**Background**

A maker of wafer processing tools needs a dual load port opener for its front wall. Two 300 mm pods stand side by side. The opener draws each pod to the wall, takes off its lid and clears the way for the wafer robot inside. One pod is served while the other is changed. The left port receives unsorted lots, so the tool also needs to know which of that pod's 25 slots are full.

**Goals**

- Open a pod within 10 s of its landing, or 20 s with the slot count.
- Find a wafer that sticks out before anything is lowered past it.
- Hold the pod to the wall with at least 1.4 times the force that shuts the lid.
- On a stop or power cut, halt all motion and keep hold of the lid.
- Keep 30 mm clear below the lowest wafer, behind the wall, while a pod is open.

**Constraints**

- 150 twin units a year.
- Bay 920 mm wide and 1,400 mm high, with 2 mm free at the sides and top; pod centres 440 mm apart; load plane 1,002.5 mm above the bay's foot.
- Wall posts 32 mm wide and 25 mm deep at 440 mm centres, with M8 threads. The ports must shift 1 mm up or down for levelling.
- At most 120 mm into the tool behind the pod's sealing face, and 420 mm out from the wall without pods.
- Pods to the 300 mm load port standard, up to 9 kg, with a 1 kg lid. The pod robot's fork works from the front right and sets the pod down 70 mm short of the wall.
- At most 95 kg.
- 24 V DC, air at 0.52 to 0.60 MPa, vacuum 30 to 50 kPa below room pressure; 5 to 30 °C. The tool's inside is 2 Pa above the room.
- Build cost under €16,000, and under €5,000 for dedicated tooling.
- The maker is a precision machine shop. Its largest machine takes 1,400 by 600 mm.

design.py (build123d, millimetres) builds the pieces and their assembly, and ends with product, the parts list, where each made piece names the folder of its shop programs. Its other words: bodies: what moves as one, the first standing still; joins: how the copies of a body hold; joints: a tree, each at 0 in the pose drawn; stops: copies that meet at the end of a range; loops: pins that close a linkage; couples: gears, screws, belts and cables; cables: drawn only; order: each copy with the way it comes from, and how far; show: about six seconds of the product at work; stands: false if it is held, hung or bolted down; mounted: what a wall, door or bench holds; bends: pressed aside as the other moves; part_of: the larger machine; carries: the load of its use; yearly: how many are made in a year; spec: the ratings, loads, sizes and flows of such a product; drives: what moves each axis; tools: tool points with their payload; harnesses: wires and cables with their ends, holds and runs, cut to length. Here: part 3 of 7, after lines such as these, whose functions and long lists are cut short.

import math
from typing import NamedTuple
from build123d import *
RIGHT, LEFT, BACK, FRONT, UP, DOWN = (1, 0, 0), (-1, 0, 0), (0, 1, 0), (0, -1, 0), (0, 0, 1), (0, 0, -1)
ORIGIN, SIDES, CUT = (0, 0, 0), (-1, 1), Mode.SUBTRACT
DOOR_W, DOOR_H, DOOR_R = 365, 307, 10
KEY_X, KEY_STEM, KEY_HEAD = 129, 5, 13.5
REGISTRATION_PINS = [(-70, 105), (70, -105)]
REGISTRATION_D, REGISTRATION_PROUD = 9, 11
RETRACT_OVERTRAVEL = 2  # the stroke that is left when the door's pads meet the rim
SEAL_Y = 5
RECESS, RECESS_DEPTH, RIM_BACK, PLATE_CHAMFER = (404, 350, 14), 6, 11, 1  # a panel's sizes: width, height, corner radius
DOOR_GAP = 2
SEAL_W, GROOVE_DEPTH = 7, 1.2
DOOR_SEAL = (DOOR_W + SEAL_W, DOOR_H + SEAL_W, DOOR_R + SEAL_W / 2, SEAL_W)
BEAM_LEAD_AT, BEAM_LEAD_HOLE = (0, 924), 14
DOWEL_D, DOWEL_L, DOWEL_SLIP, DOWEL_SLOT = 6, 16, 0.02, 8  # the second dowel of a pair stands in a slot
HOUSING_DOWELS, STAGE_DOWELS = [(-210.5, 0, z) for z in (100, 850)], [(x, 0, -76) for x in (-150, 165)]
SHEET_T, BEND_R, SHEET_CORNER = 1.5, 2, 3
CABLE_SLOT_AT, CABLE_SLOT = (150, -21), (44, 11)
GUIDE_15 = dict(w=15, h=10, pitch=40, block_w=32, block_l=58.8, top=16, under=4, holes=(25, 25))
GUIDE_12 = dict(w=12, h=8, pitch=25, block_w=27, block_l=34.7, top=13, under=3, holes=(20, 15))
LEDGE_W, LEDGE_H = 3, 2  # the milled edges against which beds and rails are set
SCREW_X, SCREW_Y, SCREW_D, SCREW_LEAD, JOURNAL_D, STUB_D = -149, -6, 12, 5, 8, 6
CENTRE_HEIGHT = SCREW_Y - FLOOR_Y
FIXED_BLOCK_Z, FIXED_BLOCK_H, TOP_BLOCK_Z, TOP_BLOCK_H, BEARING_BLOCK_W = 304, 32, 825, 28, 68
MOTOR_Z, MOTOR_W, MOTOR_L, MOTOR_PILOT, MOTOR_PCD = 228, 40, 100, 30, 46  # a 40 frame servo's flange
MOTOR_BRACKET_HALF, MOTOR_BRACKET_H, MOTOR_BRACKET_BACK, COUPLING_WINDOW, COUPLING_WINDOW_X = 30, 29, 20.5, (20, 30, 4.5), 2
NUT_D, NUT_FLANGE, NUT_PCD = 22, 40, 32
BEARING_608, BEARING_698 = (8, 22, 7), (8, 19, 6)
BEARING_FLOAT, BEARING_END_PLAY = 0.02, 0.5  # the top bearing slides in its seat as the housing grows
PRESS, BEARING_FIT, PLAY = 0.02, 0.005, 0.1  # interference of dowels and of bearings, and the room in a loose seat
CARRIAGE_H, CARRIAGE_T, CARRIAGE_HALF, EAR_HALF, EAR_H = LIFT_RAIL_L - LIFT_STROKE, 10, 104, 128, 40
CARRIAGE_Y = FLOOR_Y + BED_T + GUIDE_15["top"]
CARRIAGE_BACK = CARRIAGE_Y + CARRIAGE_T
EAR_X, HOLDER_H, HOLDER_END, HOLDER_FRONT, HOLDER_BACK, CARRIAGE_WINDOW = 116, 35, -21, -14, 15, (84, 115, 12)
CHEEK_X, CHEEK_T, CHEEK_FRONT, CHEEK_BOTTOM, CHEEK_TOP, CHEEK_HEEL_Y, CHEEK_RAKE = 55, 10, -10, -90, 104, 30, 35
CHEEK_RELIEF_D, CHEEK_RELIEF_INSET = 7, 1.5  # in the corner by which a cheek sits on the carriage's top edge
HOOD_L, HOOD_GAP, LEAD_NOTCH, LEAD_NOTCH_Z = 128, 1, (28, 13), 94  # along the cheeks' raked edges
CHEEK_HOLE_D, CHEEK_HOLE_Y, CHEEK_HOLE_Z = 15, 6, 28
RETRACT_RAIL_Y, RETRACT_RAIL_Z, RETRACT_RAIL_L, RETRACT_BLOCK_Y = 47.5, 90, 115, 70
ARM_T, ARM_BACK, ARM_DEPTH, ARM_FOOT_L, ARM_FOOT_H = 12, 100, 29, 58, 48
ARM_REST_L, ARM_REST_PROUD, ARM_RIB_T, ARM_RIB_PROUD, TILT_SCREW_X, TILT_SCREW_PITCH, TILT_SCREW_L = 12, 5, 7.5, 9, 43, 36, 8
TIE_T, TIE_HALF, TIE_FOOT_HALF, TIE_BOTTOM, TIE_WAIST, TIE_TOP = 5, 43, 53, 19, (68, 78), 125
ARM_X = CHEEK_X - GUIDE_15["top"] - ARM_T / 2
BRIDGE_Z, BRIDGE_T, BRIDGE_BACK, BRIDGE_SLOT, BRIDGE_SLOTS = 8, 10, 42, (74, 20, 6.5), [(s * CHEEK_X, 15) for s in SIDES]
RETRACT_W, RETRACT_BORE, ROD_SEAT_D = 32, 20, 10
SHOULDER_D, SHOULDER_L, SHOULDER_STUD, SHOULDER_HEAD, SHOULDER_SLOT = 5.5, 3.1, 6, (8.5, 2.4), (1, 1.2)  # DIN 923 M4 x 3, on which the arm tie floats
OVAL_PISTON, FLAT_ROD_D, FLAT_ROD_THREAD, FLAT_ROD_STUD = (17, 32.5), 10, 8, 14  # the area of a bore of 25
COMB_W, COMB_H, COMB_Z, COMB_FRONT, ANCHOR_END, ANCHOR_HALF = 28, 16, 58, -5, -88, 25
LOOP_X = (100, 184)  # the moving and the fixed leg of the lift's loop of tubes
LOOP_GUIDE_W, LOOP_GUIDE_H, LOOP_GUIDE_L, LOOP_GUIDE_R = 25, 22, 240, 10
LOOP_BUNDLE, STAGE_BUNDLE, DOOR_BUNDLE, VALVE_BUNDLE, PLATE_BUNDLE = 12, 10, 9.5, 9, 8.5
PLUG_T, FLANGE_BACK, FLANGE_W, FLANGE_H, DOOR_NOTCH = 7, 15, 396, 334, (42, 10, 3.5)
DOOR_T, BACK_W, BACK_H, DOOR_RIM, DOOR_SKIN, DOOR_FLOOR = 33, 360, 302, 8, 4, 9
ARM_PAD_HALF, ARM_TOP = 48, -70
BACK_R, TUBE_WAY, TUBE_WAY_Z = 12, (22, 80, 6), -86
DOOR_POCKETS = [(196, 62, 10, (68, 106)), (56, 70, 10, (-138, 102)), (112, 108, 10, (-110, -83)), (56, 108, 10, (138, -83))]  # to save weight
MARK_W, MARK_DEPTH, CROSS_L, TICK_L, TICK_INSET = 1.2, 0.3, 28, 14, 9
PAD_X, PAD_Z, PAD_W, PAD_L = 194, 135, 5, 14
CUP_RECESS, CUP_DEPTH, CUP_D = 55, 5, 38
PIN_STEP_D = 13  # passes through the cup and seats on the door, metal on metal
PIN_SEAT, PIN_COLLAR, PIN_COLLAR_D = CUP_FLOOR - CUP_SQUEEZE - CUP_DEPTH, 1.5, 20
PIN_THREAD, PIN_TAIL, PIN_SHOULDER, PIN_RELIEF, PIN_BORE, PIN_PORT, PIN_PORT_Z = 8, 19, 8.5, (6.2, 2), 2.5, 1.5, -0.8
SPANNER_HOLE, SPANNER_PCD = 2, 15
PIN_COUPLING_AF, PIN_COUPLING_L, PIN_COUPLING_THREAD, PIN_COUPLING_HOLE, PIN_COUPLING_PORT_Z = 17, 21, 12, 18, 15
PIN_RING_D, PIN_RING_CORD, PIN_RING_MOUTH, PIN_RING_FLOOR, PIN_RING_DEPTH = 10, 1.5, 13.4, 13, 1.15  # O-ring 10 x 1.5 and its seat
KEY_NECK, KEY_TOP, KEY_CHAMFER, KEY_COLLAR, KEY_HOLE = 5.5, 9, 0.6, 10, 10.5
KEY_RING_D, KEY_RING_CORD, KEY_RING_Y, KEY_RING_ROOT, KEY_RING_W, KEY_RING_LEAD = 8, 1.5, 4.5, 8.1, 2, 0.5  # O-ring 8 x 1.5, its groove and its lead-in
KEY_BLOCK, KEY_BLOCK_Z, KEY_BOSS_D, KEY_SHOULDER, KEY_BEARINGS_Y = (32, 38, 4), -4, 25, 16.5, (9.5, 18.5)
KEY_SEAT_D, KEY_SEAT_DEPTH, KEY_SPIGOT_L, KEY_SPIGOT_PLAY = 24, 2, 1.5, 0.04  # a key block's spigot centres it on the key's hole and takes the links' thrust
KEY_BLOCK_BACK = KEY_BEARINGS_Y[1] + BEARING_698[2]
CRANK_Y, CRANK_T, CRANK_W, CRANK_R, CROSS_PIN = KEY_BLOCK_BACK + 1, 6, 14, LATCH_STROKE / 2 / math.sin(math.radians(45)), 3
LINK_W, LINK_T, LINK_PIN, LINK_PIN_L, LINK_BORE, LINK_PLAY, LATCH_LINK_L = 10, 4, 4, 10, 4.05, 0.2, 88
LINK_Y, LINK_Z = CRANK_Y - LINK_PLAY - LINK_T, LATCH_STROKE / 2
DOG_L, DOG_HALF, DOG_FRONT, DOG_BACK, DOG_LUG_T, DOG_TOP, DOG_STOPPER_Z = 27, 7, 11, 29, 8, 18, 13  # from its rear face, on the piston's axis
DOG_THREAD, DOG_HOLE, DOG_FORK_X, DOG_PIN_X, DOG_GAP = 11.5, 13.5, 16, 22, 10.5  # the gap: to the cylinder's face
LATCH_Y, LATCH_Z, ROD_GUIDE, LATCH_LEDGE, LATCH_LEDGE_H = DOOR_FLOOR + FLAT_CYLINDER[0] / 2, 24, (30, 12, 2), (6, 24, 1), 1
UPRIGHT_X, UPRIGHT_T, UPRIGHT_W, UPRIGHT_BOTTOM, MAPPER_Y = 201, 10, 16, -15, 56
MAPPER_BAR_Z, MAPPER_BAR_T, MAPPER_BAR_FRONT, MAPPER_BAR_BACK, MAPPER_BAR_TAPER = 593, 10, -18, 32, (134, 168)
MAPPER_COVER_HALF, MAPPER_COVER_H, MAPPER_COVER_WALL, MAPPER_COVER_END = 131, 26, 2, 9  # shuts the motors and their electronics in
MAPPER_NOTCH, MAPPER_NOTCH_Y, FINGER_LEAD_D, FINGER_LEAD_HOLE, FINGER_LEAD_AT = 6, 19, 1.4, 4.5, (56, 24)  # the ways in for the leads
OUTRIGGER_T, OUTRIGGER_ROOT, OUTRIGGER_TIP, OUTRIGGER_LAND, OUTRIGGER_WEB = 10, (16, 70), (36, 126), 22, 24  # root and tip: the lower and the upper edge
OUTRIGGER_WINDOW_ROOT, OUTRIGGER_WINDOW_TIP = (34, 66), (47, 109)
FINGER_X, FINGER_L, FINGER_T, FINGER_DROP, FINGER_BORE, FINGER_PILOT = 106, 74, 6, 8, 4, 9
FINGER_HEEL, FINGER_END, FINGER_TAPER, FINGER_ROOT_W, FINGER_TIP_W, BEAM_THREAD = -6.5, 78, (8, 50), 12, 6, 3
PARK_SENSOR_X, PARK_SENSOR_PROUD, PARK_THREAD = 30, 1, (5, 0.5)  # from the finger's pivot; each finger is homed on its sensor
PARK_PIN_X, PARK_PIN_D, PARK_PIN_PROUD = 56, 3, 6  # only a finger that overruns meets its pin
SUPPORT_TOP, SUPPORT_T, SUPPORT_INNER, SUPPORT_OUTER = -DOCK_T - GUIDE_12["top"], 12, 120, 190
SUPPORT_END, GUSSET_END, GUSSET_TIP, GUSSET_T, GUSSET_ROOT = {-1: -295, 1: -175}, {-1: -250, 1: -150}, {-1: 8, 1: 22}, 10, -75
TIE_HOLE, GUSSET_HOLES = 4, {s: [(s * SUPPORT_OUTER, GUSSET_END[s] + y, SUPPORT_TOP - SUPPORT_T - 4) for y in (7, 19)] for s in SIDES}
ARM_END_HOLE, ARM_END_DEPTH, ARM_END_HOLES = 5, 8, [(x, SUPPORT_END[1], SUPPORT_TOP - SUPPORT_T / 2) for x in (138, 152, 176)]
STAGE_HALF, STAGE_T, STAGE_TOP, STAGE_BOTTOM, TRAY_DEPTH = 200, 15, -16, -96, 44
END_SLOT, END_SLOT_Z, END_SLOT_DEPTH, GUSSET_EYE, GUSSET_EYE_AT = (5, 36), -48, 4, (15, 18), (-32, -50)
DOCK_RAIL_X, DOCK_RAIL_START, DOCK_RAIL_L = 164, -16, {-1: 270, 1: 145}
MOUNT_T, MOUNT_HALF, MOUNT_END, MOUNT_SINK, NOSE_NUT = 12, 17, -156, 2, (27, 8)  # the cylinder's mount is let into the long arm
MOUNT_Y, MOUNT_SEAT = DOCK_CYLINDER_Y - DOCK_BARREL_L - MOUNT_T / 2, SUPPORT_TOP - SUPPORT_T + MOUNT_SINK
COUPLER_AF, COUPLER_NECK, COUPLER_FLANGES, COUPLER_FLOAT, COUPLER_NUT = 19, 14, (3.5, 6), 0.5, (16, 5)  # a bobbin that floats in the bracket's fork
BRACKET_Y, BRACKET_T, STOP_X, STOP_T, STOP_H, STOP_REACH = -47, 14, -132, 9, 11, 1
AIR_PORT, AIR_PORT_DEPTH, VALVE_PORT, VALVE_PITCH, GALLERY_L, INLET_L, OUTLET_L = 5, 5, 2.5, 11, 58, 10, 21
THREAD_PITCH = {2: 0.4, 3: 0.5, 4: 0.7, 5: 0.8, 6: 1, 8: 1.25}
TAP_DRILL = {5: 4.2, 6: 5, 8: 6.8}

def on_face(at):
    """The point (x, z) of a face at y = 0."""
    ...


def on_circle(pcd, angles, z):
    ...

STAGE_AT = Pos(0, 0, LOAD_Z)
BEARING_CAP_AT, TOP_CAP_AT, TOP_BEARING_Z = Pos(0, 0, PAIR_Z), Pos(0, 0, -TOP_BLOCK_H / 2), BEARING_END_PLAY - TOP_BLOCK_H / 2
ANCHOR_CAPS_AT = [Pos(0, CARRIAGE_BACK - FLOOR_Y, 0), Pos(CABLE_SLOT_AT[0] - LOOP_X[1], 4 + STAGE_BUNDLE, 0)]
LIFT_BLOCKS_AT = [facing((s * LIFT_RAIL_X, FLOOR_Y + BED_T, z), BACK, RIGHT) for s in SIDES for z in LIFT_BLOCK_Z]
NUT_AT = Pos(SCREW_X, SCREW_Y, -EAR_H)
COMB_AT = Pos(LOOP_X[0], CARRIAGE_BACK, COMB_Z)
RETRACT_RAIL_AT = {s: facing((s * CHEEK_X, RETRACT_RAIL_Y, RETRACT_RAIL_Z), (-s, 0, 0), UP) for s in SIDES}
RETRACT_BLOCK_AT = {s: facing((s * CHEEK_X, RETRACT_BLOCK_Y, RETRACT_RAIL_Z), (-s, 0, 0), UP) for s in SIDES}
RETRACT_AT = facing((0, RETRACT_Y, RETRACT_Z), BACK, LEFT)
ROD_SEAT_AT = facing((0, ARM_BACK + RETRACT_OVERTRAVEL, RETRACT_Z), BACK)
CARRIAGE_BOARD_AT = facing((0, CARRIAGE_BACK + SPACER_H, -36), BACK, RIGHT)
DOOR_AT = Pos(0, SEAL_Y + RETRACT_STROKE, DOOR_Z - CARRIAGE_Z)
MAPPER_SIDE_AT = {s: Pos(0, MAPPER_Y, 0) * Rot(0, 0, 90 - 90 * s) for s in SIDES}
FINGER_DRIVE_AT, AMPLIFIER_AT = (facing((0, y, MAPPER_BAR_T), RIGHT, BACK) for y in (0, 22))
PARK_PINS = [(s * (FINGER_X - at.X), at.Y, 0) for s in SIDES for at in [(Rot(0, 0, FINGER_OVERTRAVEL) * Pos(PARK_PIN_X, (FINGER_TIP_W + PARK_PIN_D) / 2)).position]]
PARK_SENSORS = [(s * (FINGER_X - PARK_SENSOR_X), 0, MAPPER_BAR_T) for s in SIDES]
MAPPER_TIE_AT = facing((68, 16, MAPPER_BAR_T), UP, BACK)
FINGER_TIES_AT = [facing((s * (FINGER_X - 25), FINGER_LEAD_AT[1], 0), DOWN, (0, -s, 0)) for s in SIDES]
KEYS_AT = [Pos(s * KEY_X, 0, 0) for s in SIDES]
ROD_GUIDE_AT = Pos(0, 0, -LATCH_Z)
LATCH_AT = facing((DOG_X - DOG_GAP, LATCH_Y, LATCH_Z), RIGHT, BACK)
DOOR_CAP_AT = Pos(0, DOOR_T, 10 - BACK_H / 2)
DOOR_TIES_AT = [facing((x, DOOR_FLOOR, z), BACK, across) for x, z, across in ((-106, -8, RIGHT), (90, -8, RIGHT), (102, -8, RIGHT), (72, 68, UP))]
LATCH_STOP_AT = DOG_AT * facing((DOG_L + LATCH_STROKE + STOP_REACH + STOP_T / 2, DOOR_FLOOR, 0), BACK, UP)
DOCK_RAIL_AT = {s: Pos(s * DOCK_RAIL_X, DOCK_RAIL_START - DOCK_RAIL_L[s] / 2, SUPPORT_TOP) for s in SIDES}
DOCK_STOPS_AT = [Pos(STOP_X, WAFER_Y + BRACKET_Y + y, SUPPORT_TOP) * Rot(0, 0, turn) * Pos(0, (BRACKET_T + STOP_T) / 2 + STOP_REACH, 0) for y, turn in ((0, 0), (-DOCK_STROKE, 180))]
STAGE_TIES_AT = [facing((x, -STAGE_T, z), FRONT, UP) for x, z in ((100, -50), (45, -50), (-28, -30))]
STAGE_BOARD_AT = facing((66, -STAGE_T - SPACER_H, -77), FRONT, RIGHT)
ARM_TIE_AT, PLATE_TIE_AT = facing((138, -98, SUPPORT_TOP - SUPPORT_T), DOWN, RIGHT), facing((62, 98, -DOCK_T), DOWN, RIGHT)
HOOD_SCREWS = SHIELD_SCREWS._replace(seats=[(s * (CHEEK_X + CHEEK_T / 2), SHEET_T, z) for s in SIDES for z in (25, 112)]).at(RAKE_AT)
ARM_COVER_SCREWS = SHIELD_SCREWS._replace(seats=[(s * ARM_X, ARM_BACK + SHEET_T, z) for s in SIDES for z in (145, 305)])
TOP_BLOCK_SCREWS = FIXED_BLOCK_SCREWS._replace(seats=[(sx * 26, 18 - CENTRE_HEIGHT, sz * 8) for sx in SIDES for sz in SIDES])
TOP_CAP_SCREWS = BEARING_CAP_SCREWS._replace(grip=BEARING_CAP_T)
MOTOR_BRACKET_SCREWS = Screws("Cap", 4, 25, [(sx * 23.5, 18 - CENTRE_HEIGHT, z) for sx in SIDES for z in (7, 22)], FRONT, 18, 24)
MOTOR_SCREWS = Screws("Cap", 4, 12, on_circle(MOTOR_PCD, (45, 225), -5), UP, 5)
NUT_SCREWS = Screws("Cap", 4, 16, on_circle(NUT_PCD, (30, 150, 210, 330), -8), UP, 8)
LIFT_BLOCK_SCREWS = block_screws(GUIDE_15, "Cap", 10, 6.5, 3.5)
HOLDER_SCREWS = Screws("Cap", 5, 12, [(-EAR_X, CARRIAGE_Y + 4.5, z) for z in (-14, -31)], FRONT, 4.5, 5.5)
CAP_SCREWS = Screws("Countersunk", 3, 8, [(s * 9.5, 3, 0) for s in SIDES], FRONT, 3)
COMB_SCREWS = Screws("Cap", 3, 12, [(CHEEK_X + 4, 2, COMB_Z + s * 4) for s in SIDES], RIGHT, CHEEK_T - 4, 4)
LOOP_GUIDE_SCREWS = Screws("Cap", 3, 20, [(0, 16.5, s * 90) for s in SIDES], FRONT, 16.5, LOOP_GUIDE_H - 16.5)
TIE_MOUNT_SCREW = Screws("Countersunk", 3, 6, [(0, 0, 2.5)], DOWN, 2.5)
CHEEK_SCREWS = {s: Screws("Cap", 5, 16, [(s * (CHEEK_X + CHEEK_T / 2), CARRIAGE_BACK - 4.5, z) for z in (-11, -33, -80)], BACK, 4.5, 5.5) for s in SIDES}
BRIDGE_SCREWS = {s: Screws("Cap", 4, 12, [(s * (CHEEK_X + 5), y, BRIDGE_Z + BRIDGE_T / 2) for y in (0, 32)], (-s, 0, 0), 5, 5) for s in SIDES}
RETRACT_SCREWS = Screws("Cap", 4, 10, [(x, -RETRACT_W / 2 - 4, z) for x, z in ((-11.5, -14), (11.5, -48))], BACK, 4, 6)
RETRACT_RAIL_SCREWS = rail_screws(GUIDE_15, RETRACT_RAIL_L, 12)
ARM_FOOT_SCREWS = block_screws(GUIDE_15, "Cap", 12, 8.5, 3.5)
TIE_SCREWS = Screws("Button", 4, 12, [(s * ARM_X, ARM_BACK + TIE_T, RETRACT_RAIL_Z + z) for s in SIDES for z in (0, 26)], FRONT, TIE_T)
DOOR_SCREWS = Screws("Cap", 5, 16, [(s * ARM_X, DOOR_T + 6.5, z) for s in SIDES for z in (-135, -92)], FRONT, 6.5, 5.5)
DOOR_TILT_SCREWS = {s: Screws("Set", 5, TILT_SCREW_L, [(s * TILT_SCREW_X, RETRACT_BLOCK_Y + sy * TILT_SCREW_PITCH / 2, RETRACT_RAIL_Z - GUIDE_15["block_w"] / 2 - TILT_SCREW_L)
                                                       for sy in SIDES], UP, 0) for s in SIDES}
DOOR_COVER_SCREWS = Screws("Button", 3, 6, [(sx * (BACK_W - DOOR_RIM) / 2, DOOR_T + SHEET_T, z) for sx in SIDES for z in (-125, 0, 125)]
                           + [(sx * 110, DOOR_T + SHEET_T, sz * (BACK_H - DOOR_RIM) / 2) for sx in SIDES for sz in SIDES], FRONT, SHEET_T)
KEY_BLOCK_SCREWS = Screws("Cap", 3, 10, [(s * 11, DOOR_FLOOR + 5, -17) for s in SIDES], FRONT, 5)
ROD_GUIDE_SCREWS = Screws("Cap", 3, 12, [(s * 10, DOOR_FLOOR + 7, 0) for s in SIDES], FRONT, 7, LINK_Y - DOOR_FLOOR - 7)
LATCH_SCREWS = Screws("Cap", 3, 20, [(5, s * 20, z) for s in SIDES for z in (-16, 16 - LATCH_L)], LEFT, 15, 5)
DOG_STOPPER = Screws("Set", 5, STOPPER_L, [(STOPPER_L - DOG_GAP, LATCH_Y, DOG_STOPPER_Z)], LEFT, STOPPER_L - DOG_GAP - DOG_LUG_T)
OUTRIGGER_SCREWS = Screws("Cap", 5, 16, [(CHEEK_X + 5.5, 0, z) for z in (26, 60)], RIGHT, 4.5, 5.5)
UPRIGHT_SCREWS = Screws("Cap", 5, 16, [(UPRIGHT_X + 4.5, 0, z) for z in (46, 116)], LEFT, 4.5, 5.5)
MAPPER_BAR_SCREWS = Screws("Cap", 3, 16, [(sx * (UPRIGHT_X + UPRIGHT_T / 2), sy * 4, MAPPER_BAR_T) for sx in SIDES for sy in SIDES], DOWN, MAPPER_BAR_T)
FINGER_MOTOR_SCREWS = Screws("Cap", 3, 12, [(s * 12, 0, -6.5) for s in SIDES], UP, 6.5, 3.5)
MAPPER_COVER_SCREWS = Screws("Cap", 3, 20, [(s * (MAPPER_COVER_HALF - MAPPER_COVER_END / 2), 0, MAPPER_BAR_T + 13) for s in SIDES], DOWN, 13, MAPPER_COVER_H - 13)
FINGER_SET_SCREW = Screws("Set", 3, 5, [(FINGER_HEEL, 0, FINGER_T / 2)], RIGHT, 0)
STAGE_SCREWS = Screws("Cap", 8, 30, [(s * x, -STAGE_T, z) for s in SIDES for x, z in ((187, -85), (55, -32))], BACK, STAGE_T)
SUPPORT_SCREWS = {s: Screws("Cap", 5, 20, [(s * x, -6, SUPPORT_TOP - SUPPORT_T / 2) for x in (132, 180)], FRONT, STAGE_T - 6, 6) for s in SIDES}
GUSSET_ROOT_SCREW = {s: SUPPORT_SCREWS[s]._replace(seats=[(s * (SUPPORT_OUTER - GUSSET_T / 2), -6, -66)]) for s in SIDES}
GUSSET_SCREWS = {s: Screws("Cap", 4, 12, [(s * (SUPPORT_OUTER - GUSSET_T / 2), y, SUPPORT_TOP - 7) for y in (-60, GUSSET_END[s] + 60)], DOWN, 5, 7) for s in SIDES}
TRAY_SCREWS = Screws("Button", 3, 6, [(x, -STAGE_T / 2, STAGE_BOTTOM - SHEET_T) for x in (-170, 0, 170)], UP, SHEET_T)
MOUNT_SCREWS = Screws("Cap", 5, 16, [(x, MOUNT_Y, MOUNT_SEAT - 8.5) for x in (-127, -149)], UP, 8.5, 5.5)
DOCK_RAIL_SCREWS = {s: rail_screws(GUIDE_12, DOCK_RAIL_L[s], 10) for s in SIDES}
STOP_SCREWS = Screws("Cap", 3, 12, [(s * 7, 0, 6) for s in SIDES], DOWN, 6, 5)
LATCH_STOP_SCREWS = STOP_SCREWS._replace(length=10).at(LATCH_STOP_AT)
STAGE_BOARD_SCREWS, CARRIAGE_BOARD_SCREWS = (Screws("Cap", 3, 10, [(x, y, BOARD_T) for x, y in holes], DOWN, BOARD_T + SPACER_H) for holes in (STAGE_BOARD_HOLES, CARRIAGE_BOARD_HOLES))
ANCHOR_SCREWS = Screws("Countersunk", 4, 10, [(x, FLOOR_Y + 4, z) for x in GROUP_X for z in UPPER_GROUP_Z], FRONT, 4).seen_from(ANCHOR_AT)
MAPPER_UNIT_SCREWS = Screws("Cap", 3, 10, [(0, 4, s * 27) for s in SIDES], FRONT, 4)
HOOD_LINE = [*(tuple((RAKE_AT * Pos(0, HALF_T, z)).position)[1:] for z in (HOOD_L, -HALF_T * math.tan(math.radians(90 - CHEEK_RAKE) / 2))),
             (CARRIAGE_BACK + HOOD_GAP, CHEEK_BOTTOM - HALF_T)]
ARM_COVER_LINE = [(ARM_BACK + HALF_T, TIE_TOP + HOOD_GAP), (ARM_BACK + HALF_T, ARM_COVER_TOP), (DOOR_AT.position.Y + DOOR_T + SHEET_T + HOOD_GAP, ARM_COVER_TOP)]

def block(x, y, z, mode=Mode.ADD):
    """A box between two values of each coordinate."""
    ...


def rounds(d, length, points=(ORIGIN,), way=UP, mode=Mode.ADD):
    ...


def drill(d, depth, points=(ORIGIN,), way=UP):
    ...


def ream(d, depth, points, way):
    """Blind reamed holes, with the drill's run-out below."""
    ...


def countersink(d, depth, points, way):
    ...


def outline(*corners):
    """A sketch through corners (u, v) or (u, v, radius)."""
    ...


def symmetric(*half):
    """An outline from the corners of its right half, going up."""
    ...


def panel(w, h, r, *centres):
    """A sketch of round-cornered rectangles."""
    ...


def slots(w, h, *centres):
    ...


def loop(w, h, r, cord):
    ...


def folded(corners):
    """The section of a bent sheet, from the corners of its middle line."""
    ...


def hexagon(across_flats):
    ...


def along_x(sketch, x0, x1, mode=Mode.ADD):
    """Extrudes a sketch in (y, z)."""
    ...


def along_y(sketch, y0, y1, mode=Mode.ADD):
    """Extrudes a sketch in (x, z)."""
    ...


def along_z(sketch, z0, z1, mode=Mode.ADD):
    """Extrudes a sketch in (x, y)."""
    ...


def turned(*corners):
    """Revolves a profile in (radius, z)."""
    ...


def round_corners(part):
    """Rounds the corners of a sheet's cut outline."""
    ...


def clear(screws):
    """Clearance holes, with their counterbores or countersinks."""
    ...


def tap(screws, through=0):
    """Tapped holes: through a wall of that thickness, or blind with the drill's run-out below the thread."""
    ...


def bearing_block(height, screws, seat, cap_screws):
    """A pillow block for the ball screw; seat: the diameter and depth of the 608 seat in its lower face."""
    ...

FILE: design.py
def make_top_bearing_block():
    return bearing_block(TOP_BLOCK_H, TOP_BLOCK_SCREWS, (BEARING_608[1] + BEARING_FLOAT, BEARING_608[2] + 2 * BEARING_END_PLAY), TOP_CAP_SCREWS.at(TOP_CAP_AT))


def make_motor_bracket():
    with BuildPart() as part:
        along_z(symmetric((MOTOR_BRACKET_HALF, -CENTRE_HEIGHT), (MOTOR_BRACKET_HALF, MOTOR_BRACKET_BACK, 2)), 0, MOTOR_BRACKET_H)
        drill(MOTOR_PILOT, MOTOR_BRACKET_H)
        along_y(panel(*COUPLING_WINDOW, (COUPLING_WINDOW_X, MOTOR_BRACKET_H)), 0, MOTOR_BRACKET_BACK, CUT)  # the way to the coupling's screw
        clear(MOTOR_BRACKET_SCREWS)
        tap(MOTOR_SCREWS)
    return part.part


def make_nut_holder():
    step, face, tongue = -EAR_HALF - SCREW_X, CARRIAGE_Y - SCREW_Y, -CARRIAGE_HALF - SCREW_X - 2
    with BuildPart() as part:
        along_z(outline((HOLDER_END, HOLDER_FRONT, 3), (tongue, HOLDER_FRONT, 1), (tongue, HOLDER_BACK), (HOLDER_END, HOLDER_BACK, 3)), 0, HOLDER_H)
        block((step, tongue), (face, HOLDER_BACK), (0, HOLDER_H), CUT)
        drill(NUT_D + PLAY, HOLDER_H)
        tap(NUT_SCREWS)
        tap(HOLDER_SCREWS.seen_from(NUT_AT))
    return part.part


def make_carriage():
    w = CARRIAGE_HALF
    with BuildPart() as part:
        along_y(outline((w, 0, 3), (-EAR_HALF, 0, 2), (-EAR_HALF, -EAR_H, 2), (-w, -EAR_H, 6.5), (-w, -CARRIAGE_H, 3), (w, -CARRIAGE_H, 3)), CARRIAGE_Y, CARRIAGE_BACK)
        along_y(panel(*CARRIAGE_WINDOW, (0, -CARRIAGE_H / 2)), CARRIAGE_Y, CARRIAGE_BACK, CUT)
        for screws in (LIFT_BLOCK_SCREWS.at(*LIFT_BLOCKS_AT), HOLDER_SCREWS, *CHEEK_SCREWS.values()):
            clear(screws)
        tap(CARRIAGE_BOARD_SCREWS.at(CARRIAGE_BOARD_AT), CARRIAGE_T)
    return part.part


def cheek(s):
    rear, faces = RETRACT_RAIL_Y + RETRACT_RAIL_L / 2, (s * CHEEK_X, s * (CHEEK_X + CHEEK_T))
    knee = CHEEK_BOTTOM + (rear - CHEEK_HEEL_Y) / math.tan(math.radians(CHEEK_RAKE))
    ledge = RETRACT_RAIL_Z - GUIDE_15["w"] / 2
    with BuildPart() as part:
        along_x(outline((CARRIAGE_BACK, CHEEK_BOTTOM), (CHEEK_HEEL_Y, CHEEK_BOTTOM, 5), (rear, knee, 10), (rear, CHEEK_TOP, 3),
                        (CHEEK_FRONT, CHEEK_TOP, 3), (CHEEK_FRONT, 0, 2), (CARRIAGE_BACK, 0)), *faces)
        drill(CHEEK_RELIEF_D, CHEEK_T, [(min(faces), CARRIAGE_BACK - CHEEK_RELIEF_INSET, -CHEEK_RELIEF_INSET)], RIGHT)
        block((faces[0], s * (CHEEK_X - LEDGE_H)), (CHEEK_FRONT, rear), (ledge - LEDGE_W, ledge))  # the rail is set down on it
        tap(CHEEK_SCREWS[s])
        tap(HOOD_SCREWS)
        tap(RETRACT_RAIL_SCREWS.at(RETRACT_RAIL_AT[s]), CHEEK_T)
        clear(BRIDGE_SCREWS[s])
        clear(OUTRIGGER_SCREWS.at(MAPPER_SIDE_AT[s]))
        if s > 0:
            clear(COMB_SCREWS)
            drill(CHEEK_HOLE_D, CHEEK_T, [(CHEEK_X, CHEEK_HOLE_Y, CHEEK_HOLE_Z)], RIGHT)  # for the tubes
            along_x(Pos(CHEEK_HEEL_Y, CHEEK_BOTTOM) * Rot(0, 0, -CHEEK_RAKE) * slots(*LEAD_NOTCH, (0, LEAD_NOTCH_Z)), *faces, CUT)  # for the mapper's leads
    return part.part


def make_left_cheek():
    return cheek(-1)


def make_right_cheek():
    return cheek(1)


def make_carriage_hood():
    with BuildPart() as part:
        along_x(folded(HOOD_LINE), -CHEEK_X - CHEEK_T, CHEEK_X + CHEEK_T)
        round_corners(part)
        clear(HOOD_SCREWS)
    return part.part


def make_cylinder_bridge():
    with BuildPart() as part:
        block((-CHEEK_X, CHEEK_X), (CHEEK_FRONT, BRIDGE_BACK), (BRIDGE_Z, BRIDGE_Z + BRIDGE_T))
        along_z(panel(*BRIDGE_SLOT, *BRIDGE_SLOTS), BRIDGE_Z, BRIDGE_Z + BRIDGE_T, CUT)  # for the leads
        for s in SIDES:
            tap(BRIDGE_SCREWS[s])
        clear(RETRACT_SCREWS.at(RETRACT_AT))
    return part.part

def door_arm(s):
    _, door_y, door_z = DOOR_AT.position
    toe, shank, lap = ARM_BACK - ARM_FOOT_L, ARM_BACK - ARM_DEPTH, door_y + DOOR_T
    sole, shoulder, top = RETRACT_RAIL_Z - ARM_FOOT_H / 2, door_z - BACK_H / 2, door_z + ARM_TOP
    faces = (s * ARM_X - ARM_T / 2, s * ARM_X + ARM_T / 2)
    seat, rest = s * (ARM_X + ARM_T / 2), (ARM_FOOT_H - GUIDE_15["block_w"]) / 2
    with BuildPart() as part:
        along_x(outline((toe, sole, 3), (ARM_BACK, sole, 3), (ARM_BACK, top, 3), (shank, top), (shank, sole + ARM_FOOT_H, 12), (toe, sole + ARM_FOOT_H, 3)), *faces)
        block(faces, (shank, lap), (shoulder, top), CUT)  # the door sits on this step
        along_x(panel(ARM_REST_L, rest, 2, (RETRACT_BLOCK_Y, sole + ARM_FOOT_H - rest / 2)), seat, seat + s * ARM_REST_PROUD)
        along_x(outline((toe, sole, 3), (ARM_BACK, sole, 3), (ARM_BACK, sole + ARM_RIB_T), (toe, sole + ARM_RIB_T)), seat, seat + s * ARM_RIB_PROUD)
        clear(ARM_FOOT_SCREWS.at(RETRACT_BLOCK_AT[s]))
        clear(DOOR_SCREWS.at(DOOR_AT))
        tap(DOOR_TILT_SCREWS[s], ARM_RIB_T)
        tap(TIE_SCREWS)
        tap(ARM_COVER_SCREWS)
    return part.part


def make_left_door_arm():
    return door_arm(-1)


def make_right_door_arm():
    return door_arm(1)


def make_arm_tie():
    """Joins the arms to the piston rod, and shuts the back of the carriage while the pod is open."""
    with BuildPart() as part:
        along_y(symmetric((TIE_FOOT_HALF, TIE_BOTTOM, 4), (TIE_FOOT_HALF, TIE_WAIST[0], 4), (TIE_HALF, TIE_WAIST[1], 6.5), (TIE_HALF, TIE_TOP, 4)), ARM_BACK, ARM_BACK + TIE_T)
        clear(TIE_SCREWS)
        drill(SHOULDER_D + 2 * COUPLER_FLOAT, TIE_T, [ROD_SEAT_AT.position], BACK)
        drill(ROD_SEAT_D, RETRACT_OVERTRAVEL, [ROD_SEAT_AT.position], FRONT)  # the rod's end finds its own place in here
    return part.part


def make_arm_cover():
    with BuildPart() as part:
        along_x(folded(ARM_COVER_LINE), -ARM_X - ARM_T / 2, ARM_X + ARM_T / 2)
        round_corners(part)
        clear(ARM_COVER_SCREWS)
    return part.part


def tube_slot(cap_at, bundle):
    """The slot under a hose cap, with the cap's threads."""
    x, y, z = cap_at.position
    block((x - bundle / 2, x + bundle / 2), (y - bundle, y), (z - COMB_H / 2, z + COMB_H / 2), CUT)
    tap(CAP_SCREWS.at(cap_at))


def make_hose_bracket():
    with BuildPart() as part:
        block((CHEEK_X + CHEEK_T, LOOP_X[0] + COMB_W / 2), (COMB_FRONT, CARRIAGE_BACK), (COMB_Z - COMB_H / 2, COMB_Z + COMB_H / 2))
        tube_slot(COMB_AT, LOOP_BUNDLE)
        tap(COMB_SCREWS)
    return part.part


def make_hose_anchor():
    with BuildPart() as part:
        along_y(panel(COMB_W / 2 - ANCHOR_END, 2 * ANCHOR_HALF, 3, (COMB_W / 4 + ANCHOR_END / 2, 0)), 0, ANCHOR_SCREWS.grip)
        for cap_at, bundle in zip(ANCHOR_CAPS_AT, (LOOP_BUNDLE, STAGE_BUNDLE)):
            x, y, _ = cap_at.position
            block((x - COMB_W / 2, COMB_W / 2), (0, y), (-COMB_H / 2, COMB_H / 2))
            tube_slot(cap_at, bundle)
        clear(ANCHOR_SCREWS)
    return part.part


def make_loop_guide():
    """The standing leg of the lift's loop rolls between this and the rear cover."""
    with BuildPart() as part:
        block((-LOOP_GUIDE_W / 2, LOOP_GUIDE_W / 2), (0, LOOP_GUIDE_H), (-LOOP_GUIDE_L / 2, LOOP_GUIDE_L / 2))
        fillet(part.edges().filter_by(Axis.X).group_by(Axis.Y)[-1], LOOP_GUIDE_R)
        clear(LOOP_GUIDE_SCREWS)
    return part.part


def make_hose_cap():
    with BuildPart() as part:
        along_y(panel(COMB_W + 2, COMB_H, 2), 0, CAP_SCREWS.grip)
        clear(CAP_SCREWS)
    return part.part


# ---- Door
def make_door():
    pins = [(x, 0, z) for x, z in REGISTRATION_PINS]
    w, h, pad = BACK_W / 2 - DOOR_RIM, BACK_H / 2 - DOOR_RIM, ARM_TOP + DOOR_RIM
    with BuildPart() as part:
        along_y(panel(DOOR_W, DOOR_H, DOOR_R), 0, PLUG_T)  # port door
        along_y(panel(FLANGE_W, FLANGE_H, BACK_R), PLUG_T, FLANGE_BACK)
        along_y(panel(BACK_W, BACK_H, BACK_R), FLANGE_BACK, DOOR_T)
        along_y(loop(*DOOR_SEAL), PLUG_T, PLUG_T + GROOVE_DEPTH, CUT)
        along_y(slots(PAD_W + PLAY, PAD_L + PLAY, *[(sx * PAD_X, sz * PAD_Z) for sx in SIDES for sz in SIDES]), PLUG_T, PLUG_T + GROOVE_DEPTH, CUT)
        along_y(panel(*DOOR_NOTCH, (0, -FLANGE_H / 2)), PLUG_T, FLANGE_BACK, CUT)
        # The latch's pocket, with a land for the latch, bosses behind the cups and a way out for the tubes
        along_y(symmetric((ARM_PAD_HALF, pad, 6), (ARM_PAD_HALF, -h, 6), (w, -h, 10), (w, h, 10)), DOOR_FLOOR, DOOR_T, CUT)
        for pocket in DOOR_POCKETS:
            along_y(panel(*pocket), DOOR_SKIN, DOOR_FLOOR, CUT)
        along_y(panel(*LATCH_LEDGE, (LATCH_STOP_AT.position.X + (STOP_T + LATCH_LEDGE[0]) / 2, LATCH_Z)), DOOR_FLOOR, DOOR_FLOOR + LATCH_LEDGE_H)  # backs the latch's stop
        block((-DOOR_BUNDLE / 2, DOOR_BUNDLE / 2), (DOOR_T - DOOR_BUNDLE, DOOR_T), (-BACK_H / 2, pad), CUT)
        along_y(panel(*TUBE_WAY, (0, TUBE_WAY_Z)), DOOR_FLOOR, DOOR_T, CUT)
        drill(CUP_RECESS, CUP_DEPTH, pins, BACK)
        drill(REGISTRATION_D, DOOR_FLOOR, pins, BACK)
        countersink(REGISTRATION_D, KEY_RING_LEAD, [(x, CUP_DEPTH, z) for x, z in REGISTRATION_PINS], BACK)  # clears the root of the pin's step
        drill(KEY_HOLE, DOOR_FLOOR, [key.position for key in KEYS_AT], BACK)
        drill(KEY_SEAT_D, KEY_SEAT_DEPTH, [key.position + (0, DOOR_FLOOR, 0) for key in KEYS_AT], FRONT)
        countersink(KEY_HOLE, KEY_RING_LEAD, [key.position for key in KEYS_AT], BACK)
        # Marks by which the door is centred
        along_y(slots(CROSS_L, MARK_W), 0, MARK_DEPTH, CUT)
        along_y(slots(MARK_W, CROSS_L), 0, MARK_DEPTH, CUT)
        along_y(slots(MARK_W, TICK_L, *[(0, s * (DOOR_H / 2 - TICK_INSET)) for s in SIDES]), 0, MARK_DEPTH, CUT)
        for screws in (DOOR_SCREWS, DOOR_COVER_SCREWS, CAP_SCREWS.at(DOOR_CAP_AT), TIE_MOUNT_SCREW.at(*DOOR_TIES_AT),
                       KEY_BLOCK_SCREWS.at(*KEYS_AT), ROD_GUIDE_SCREWS.at(ROD_GUIDE_AT), LATCH_SCREWS.at(LATCH_AT), LATCH_STOP_SCREWS):
            tap(screws)
    return part.part


def make_door_cover():
    w, h, notch = BACK_W / 2, BACK_H / 2, ARM_X + ARM_T / 2 + DOOR_GAP
    with BuildPart() as part:
        along_y(symmetric((notch, ARM_TOP + DOOR_GAP, 2), (notch, -h, 2), (w, -h, BACK_R), (w, h, BACK_R)), DOOR_T, DOOR_T + SHEET_T)
        clear(DOOR_COVER_SCREWS)
    return part.part


def make_door_pad():
    with BuildPart() as part:
        along_y(slots(PAD_W, PAD_L), RIM_BACK - SEAL_Y, PLUG_T + GROOVE_DEPTH)
    return part.part


def make_registration_pin():
    r, tail, seat, (neck, wide) = REGISTRATION_D / 2, PIN_THREAD / 2, PIN_SEAT, PIN_RELIEF
    with BuildPart() as part:
        turned((0, -PIN_TAIL), (tail - 0.8, -PIN_TAIL), (tail, 0.8 - PIN_TAIL), (tail, -PIN_SHOULDER - wide), (neck / 2, -PIN_SHOULDER - wide), (neck / 2, -PIN_SHOULDER), (r - 0.015, -PIN_SHOULDER),
               (r - 0.015, -CUP_DEPTH), (PIN_STEP_D / 2, -CUP_DEPTH), (PIN_STEP_D / 2, seat),
               (PIN_COLLAR_D / 2, seat), (PIN_COLLAR_D / 2, seat + PIN_COLLAR), (r, seat + PIN_COLLAR), (r, REGISTRATION_PROUD, 3), (0, REGISTRATION_PROUD))
        drill(PIN_BORE, PIN_TAIL + 0.5, [(0, 0, -PIN_TAIL)])  # vacuum passage
        drill(PIN_PORT, REGISTRATION_D, [(-r, 0, PIN_PORT_Z)], RIGHT)
        drill(SPANNER_HOLE, PIN_COLLAR, on_circle(SPANNER_PCD, (90, 270), seat))  # for a pin spanner
    return part.part


def make_pin_coupling():
    with BuildPart() as part:
        along_z(hexagon(PIN_COUPLING_AF), 0, PIN_COUPLING_L)
        Cone(PIN_RING_MOUTH / 2, PIN_RING_FLOOR / 2, PIN_RING_DEPTH, align=(Align.CENTER, Align.CENTER, Align.MIN), mode=CUT)  # the O-ring's seat
        drill(PIN_THREAD, PIN_COUPLING_THREAD)  # M8, on the pin
        drill(TAP_DRILL[PIN_THREAD], PIN_COUPLING_HOLE)
        drill(AIR_PORT, PIN_COUPLING_AF / 2, [(0, 0, PIN_COUPLING_PORT_Z)], BACK)  # M5, for the fitting
    return part.part


def make_latch_key():
    r, journal, shoulder = KEY_STEM / 2, (BEARING_698[0] + BEARING_FIT) / 2, -KEY_BEARINGS_Y[0]
    collar, root, (rear, front) = KEY_COLLAR / 2, KEY_RING_ROOT / 2, (s * KEY_RING_W / 2 - KEY_RING_Y for s in SIDES)
    with BuildPart() as part:
        turned((0, -CRANK_Y - CRANK_T), (journal - 0.3, -CRANK_Y - CRANK_T), (journal, 0.3 - CRANK_Y - CRANK_T), (journal, shoulder),
               (collar, shoulder), (collar, rear), (root, rear), (root, front), (collar, front), (collar, 0), (r, 0), (r, KEY_NECK), (0, KEY_NECK))
        along_z(panel(KEY_HEAD, KEY_STEM, 2), KEY_NECK, KEY_TOP)
        chamfer(part.faces().sort_by(Axis.Z)[-1].edges(), KEY_CHAMFER)
        drill(CROSS_PIN, 2 * KEY_COLLAR, [(-collar, -collar, -CRANK_Y - CRANK_T / 2)], (1, 1, 0))
    return part.part


def make_key_block():
    (_, outside, width), (front, rear) = BEARING_698, KEY_BEARINGS_Y
    with BuildPart() as part:
        along_y(panel(*KEY_BLOCK, (0, KEY_BLOCK_Z)), DOOR_FLOOR, DOOR_FLOOR + KEY_BLOCK_SCREWS.grip)
        rounds(KEY_BOSS_D, KEY_BLOCK_BACK - DOOR_FLOOR, [(0, DOOR_FLOOR, 0)], BACK)
        rounds(KEY_SEAT_D - KEY_SPIGOT_PLAY, KEY_SPIGOT_L, [(0, DOOR_FLOOR, 0)], FRONT)
        drill(KEY_SHOULDER, KEY_BLOCK_BACK, way=BACK)
        drill(outside - BEARING_FIT, front + width, way=BACK)
        drill(outside - BEARING_FIT, width, [(0, rear, 0)], BACK)
        clear(KEY_BLOCK_SCREWS)
    return part.part


def make_key_crank():
    boss = CRANK_Y - KEY_BLOCK_BACK
    with BuildPart() as part:
        along_y(slots(CRANK_W, 2 * CRANK_R + LINK_W), 0, CRANK_T)
        rounds(KEY_HOLE, boss, way=FRONT)
        drill(BEARING_698[0] + DOWEL_SLIP, CRANK_T + boss, [(0, -boss, 0)], BACK)
        drill(LINK_PIN - PRESS, CRANK_T, [(0, 0, s * CRANK_R) for s in SIDES], BACK)
        drill(CROSS_PIN, CRANK_W, [(-CRANK_W / 2, CRANK_T / 2, 0)], RIGHT)
    return part.part


def flat_link(length):
    with BuildPart() as part:
        along_y(slots(length + LINK_W, LINK_W, (length / 2, 0)), 0, LINK_T)
        drill(LINK_BORE, LINK_T, [ORIGIN, (length, 0, 0)], BACK)
    return part.part


def make_link_rod():
    return flat_link(2 * KEY_X)


def make_latch_link():
    return flat_link(LATCH_LINK_L)


def make_rod_guide():
    """Keeps the link rod on the cranks' pins."""
    with BuildPart() as part:
        along_y(panel(*ROD_GUIDE), DOOR_FLOOR, LINK_Y - PLAY)
        clear(ROD_GUIDE_SCREWS)
    return part.part


def make_latch_dog():
    with BuildPart() as part:
        along_y(outline((0, -DOG_HALF, 0.5), (DOG_L, -DOG_HALF, 2), (DOG_L, DOG_HALF, 2), (DOG_LUG_T, DOG_HALF, 3.2), (DOG_LUG_T, DOG_TOP, 1), (0, DOG_TOP, 1)), DOG_FRONT, DOG_BACK)
        block((DOG_FORK_X, DOG_L), (LINK_Y - LINK_PLAY, CRANK_Y), (-DOG_HALF, DOG_HALF), CUT)
        drill(FLAT_ROD_THREAD, DOG_THREAD, [(0, LATCH_Y, 0)], RIGHT)  # M8, on the piston rod
        drill(TAP_DRILL[FLAT_ROD_THREAD], DOG_HOLE, [(0, LATCH_Y, 0)], RIGHT)
        drill(LINK_PIN - PRESS, DOG_BACK, [(DOG_PIN_X, 0, 0)], BACK)
        tap(DOG_STOPPER, DOG_LUG_T)
    return part.part


# ---- Mapper
def make_mapper_outrigger():
    root, faces = CHEEK_X + CHEEK_T, (-OUTRIGGER_T / 2, OUTRIGGER_T / 2)
    with BuildPart() as part:
        along_y(outline((root, OUTRIGGER_ROOT[0]), *[(UPRIGHT_X, z) for z in OUTRIGGER_TIP], (UPRIGHT_X - OUTRIGGER_LAND, OUTRIGGER_TIP[1], 6), (root, OUTRIGGER_ROOT[1])), *faces)
        along_y(outline(*[(UPRIGHT_X - OUTRIGGER_WEB, z, 7) for z in OUTRIGGER_WINDOW_TIP], *[(root + OUTRIGGER_WEB, z, 7) for z in reversed(OUTRIGGER_WINDOW_ROOT)]), *faces, CUT)
        tap(OUTRIGGER_SCREWS)
        tap(UPRIGHT_SCREWS)
    return part.part


def make_mapper_upright():
    with BuildPart() as part:
        block((UPRIGHT_X, UPRIGHT_X + UPRIGHT_T), (-UPRIGHT_W / 2, UPRIGHT_W / 2), (UPRIGHT_BOTTOM, MAPPER_BAR_Z))
        clear(UPRIGHT_SCREWS)
        tap(MAPPER_BAR_SCREWS.at(Pos(0, 0, MAPPER_BAR_Z)))
    return part.part


def make_mapper_bar():
    end, w = UPRIGHT_X + UPRIGHT_T, UPRIGHT_W / 2
    wide, narrow = MAPPER_BAR_TAPER
    with BuildPart() as part:
        along_z(symmetric((wide, MAPPER_BAR_FRONT, 10), (narrow, -w, 10), (end, -w), (end, w), (narrow, w, 10), (wide, MAPPER_BAR_BACK, 10)), 0, MAPPER_BAR_T)
        drill(FINGER_PILOT, MAPPER_BAR_T, [(s * FINGER_X, 0, 0) for s in SIDES])
        drill(PARK_PIN_D - PRESS, MAPPER_BAR_T, PARK_PINS)
        drill(PARK_THREAD[0], MAPPER_BAR_T, PARK_SENSORS, DOWN)  # M5 x 0.5
        drill(FINGER_LEAD_HOLE, MAPPER_BAR_T, [(s * FINGER_LEAD_AT[0], FINGER_LEAD_AT[1], 0) for s in SIDES])
        tap(MAPPER_COVER_SCREWS, MAPPER_BAR_T)
        clear(MAPPER_BAR_SCREWS)
        tap(MAPPER_UNIT_SCREWS.at(FINGER_DRIVE_AT, AMPLIFIER_AT), MAPPER_BAR_T)
        tap(TIE_MOUNT_SCREW.at(MAPPER_TIE_AT), MAPPER_BAR_T)
        tap(TIE_MOUNT_SCREW.at(*FINGER_TIES_AT))
        clear(FINGER_MOTOR_SCREWS.at(*[Pos(s * FINGER_X, 0, MAPPER_BAR_T) for s in SIDES]))
    return part.part


def make_mapper_cover():
    length, width, middle = 2 * MAPPER_COVER_HALF, MAPPER_BAR_BACK - MAPPER_BAR_FRONT, (0, (MAPPER_BAR_BACK + MAPPER_BAR_FRONT) / 2)
    rim, top, wall = MAPPER_BAR_T, MAPPER_BAR_T + MAPPER_COVER_H, MAPPER_COVER_WALL
    with BuildPart() as part:
        along_z(panel(length, width, 4, middle), rim, top)
        along_z(panel(length - 2 * MAPPER_COVER_END, width - 2 * wall, 6.5, middle), rim, top - wall, CUT)
        block((0, MAPPER_COVER_HALF), [MAPPER_NOTCH_Y + s * MAPPER_NOTCH / 2 for s in SIDES], (rim, rim + MAPPER_NOTCH), CUT)
        clear(MAPPER_COVER_SCREWS)
    return part.part


def make_mapper_finger():
    side = [(FINGER_HEEL, -FINGER_ROOT_W / 2, 3), (FINGER_TAPER[0], -FINGER_ROOT_W / 2, 10), (FINGER_TAPER[1], -FINGER_TIP_W / 2, 10), (FINGER_END, -FINGER_TIP_W / 2, 1)]
    with BuildPart() as part:
        along_z(outline(*side, *[(x, -y, r) for x, y, r in reversed(side)]), 0, FINGER_T)
        drill(FINGER_BORE, FINGER_T)
        drill(BEAM_THREAD, FINGER_TIP_W, [(FINGER_L, -FINGER_TIP_W / 2, FINGER_T / 2)], BACK)  # M3, for the beam head
        tap(FINGER_SET_SCREW, 6)
    return part.part


# ---- Stage
def make_stage_back_plate():
    with BuildPart() as part:
        along_y(panel(2 * STAGE_HALF, STAGE_TOP - STAGE_BOTTOM, 2, (0, (STAGE_TOP + STAGE_BOTTOM) / 2)), -STAGE_T, 0)
        clear(STAGE_SCREWS)
        ream(DOWEL_D + DOWEL_SLIP, DOWEL_L / 2 + 1, STAGE_DOWELS[:1], FRONT)
        along_y(slots(DOWEL_SLOT, DOWEL_D + DOWEL_SLIP, STAGE_DOWELS[1][::2]), -DOWEL_L / 2 - 1, 0, CUT)
        drill(BEAM_LEAD_HOLE, STAGE_T, [Vector(on_face(BEAM_LEAD_AT)) - STAGE_AT.position], FRONT)
        for s in SIDES:
            along_x(slots(*END_SLOT, (-STAGE_T / 2, END_SLOT_Z)), s * STAGE_HALF, s * (STAGE_HALF - END_SLOT_DEPTH), CUT)
            clear(SUPPORT_SCREWS[s])
            clear(GUSSET_ROOT_SCREW[s])
        tap(TRAY_SCREWS)
        tap(TIE_MOUNT_SCREW.at(*STAGE_TIES_AT))
        tap(STAGE_BOARD_SCREWS.at(STAGE_BOARD_AT))
    return part.part


def support_arm(s):
    end, rail = SUPPORT_END[s], DOCK_RAIL_X - GUIDE_12["w"] / 2
    with BuildPart() as part:
        along_z(outline((s * SUPPORT_INNER, -STAGE_T), (s * SUPPORT_OUTER, -STAGE_T), (s * SUPPORT_OUTER, end, 3), (s * SUPPORT_INNER, end, 2)), SUPPORT_TOP - SUPPORT_T, SUPPORT_TOP)
        block((s * rail, s * (rail - LEDGE_W)), (-STAGE_T, DOCK_RAIL_START - DOCK_RAIL_L[s]), (SUPPORT_TOP, SUPPORT_TOP + LEDGE_H))
        tap(SUPPORT_SCREWS[s])
        clear(GUSSET_SCREWS[s])
        tap(DOCK_RAIL_SCREWS[s].at(DOCK_RAIL_AT[s]), SUPPORT_T)
        if s < 0:
            tap(STOP_SCREWS.at(*DOCK_STOPS_AT), SUPPORT_T)
            along_z(slots(2 * (MOUNT_T - MOUNT_END - SUPPORT_INNER), MOUNT_T + PLAY, (-SUPPORT_INNER, MOUNT_Y)), MOUNT_SEAT - MOUNT_SINK, MOUNT_SEAT, CUT)
            tap(MOUNT_SCREWS, SUPPORT_T - MOUNT_SINK)
        else:
            drill(ARM_END_HOLE, ARM_END_DEPTH, ARM_END_HOLES, BACK)  # M5, for the tool's trim
            drill(TAP_DRILL[ARM_END_HOLE], ARM_END_DEPTH + 1.5 * THREAD_PITCH[ARM_END_HOLE], ARM_END_HOLES, BACK)
            tap(TIE_MOUNT_SCREW.at(ARM_TIE_AT))
    return part.part


def make_long_support_arm():
    return support_arm(-1)


def make_short_support_arm():
    return support_arm(1)


def gusset(s):
    top, end, faces = SUPPORT_TOP - SUPPORT_T, GUSSET_END[s], (s * SUPPORT_OUTER, s * (SUPPORT_OUTER - GUSSET_T))
    with BuildPart() as part:
        along_x(outline((-STAGE_T, top), (end, top), (end, top - GUSSET_TIP[s], 2), (-STAGE_T, GUSSET_ROOT)), *faces)
        along_x(slots(*GUSSET_EYE, GUSSET_EYE_AT), *faces, CUT)
        drill(TIE_HOLE, GUSSET_T, GUSSET_HOLES[s], (-s, 0, 0))  # for cable ties
        tap(GUSSET_ROOT_SCREW[s])
        tap(GUSSET_SCREWS[s])
    return part.part


def make_long_gusset():
    return gusset(-1)


def make_short_gusset():
    return gusset(1)

def make_cable_tray():
    with BuildPart() as part:
        along_z(panel(2 * STAGE_HALF - 4, TRAY_DEPTH - 1, 3, (0, -(TRAY_DEPTH + 1) / 2)), STAGE_BOTTOM - SHEET_T, STAGE_BOTTOM)
        along_z(slots(*CABLE_SLOT, CABLE_SLOT_AT), STAGE_BOTTOM - SHEET_T, STAGE_BOTTOM, CUT)
        clear(TRAY_SCREWS)
    return part.part
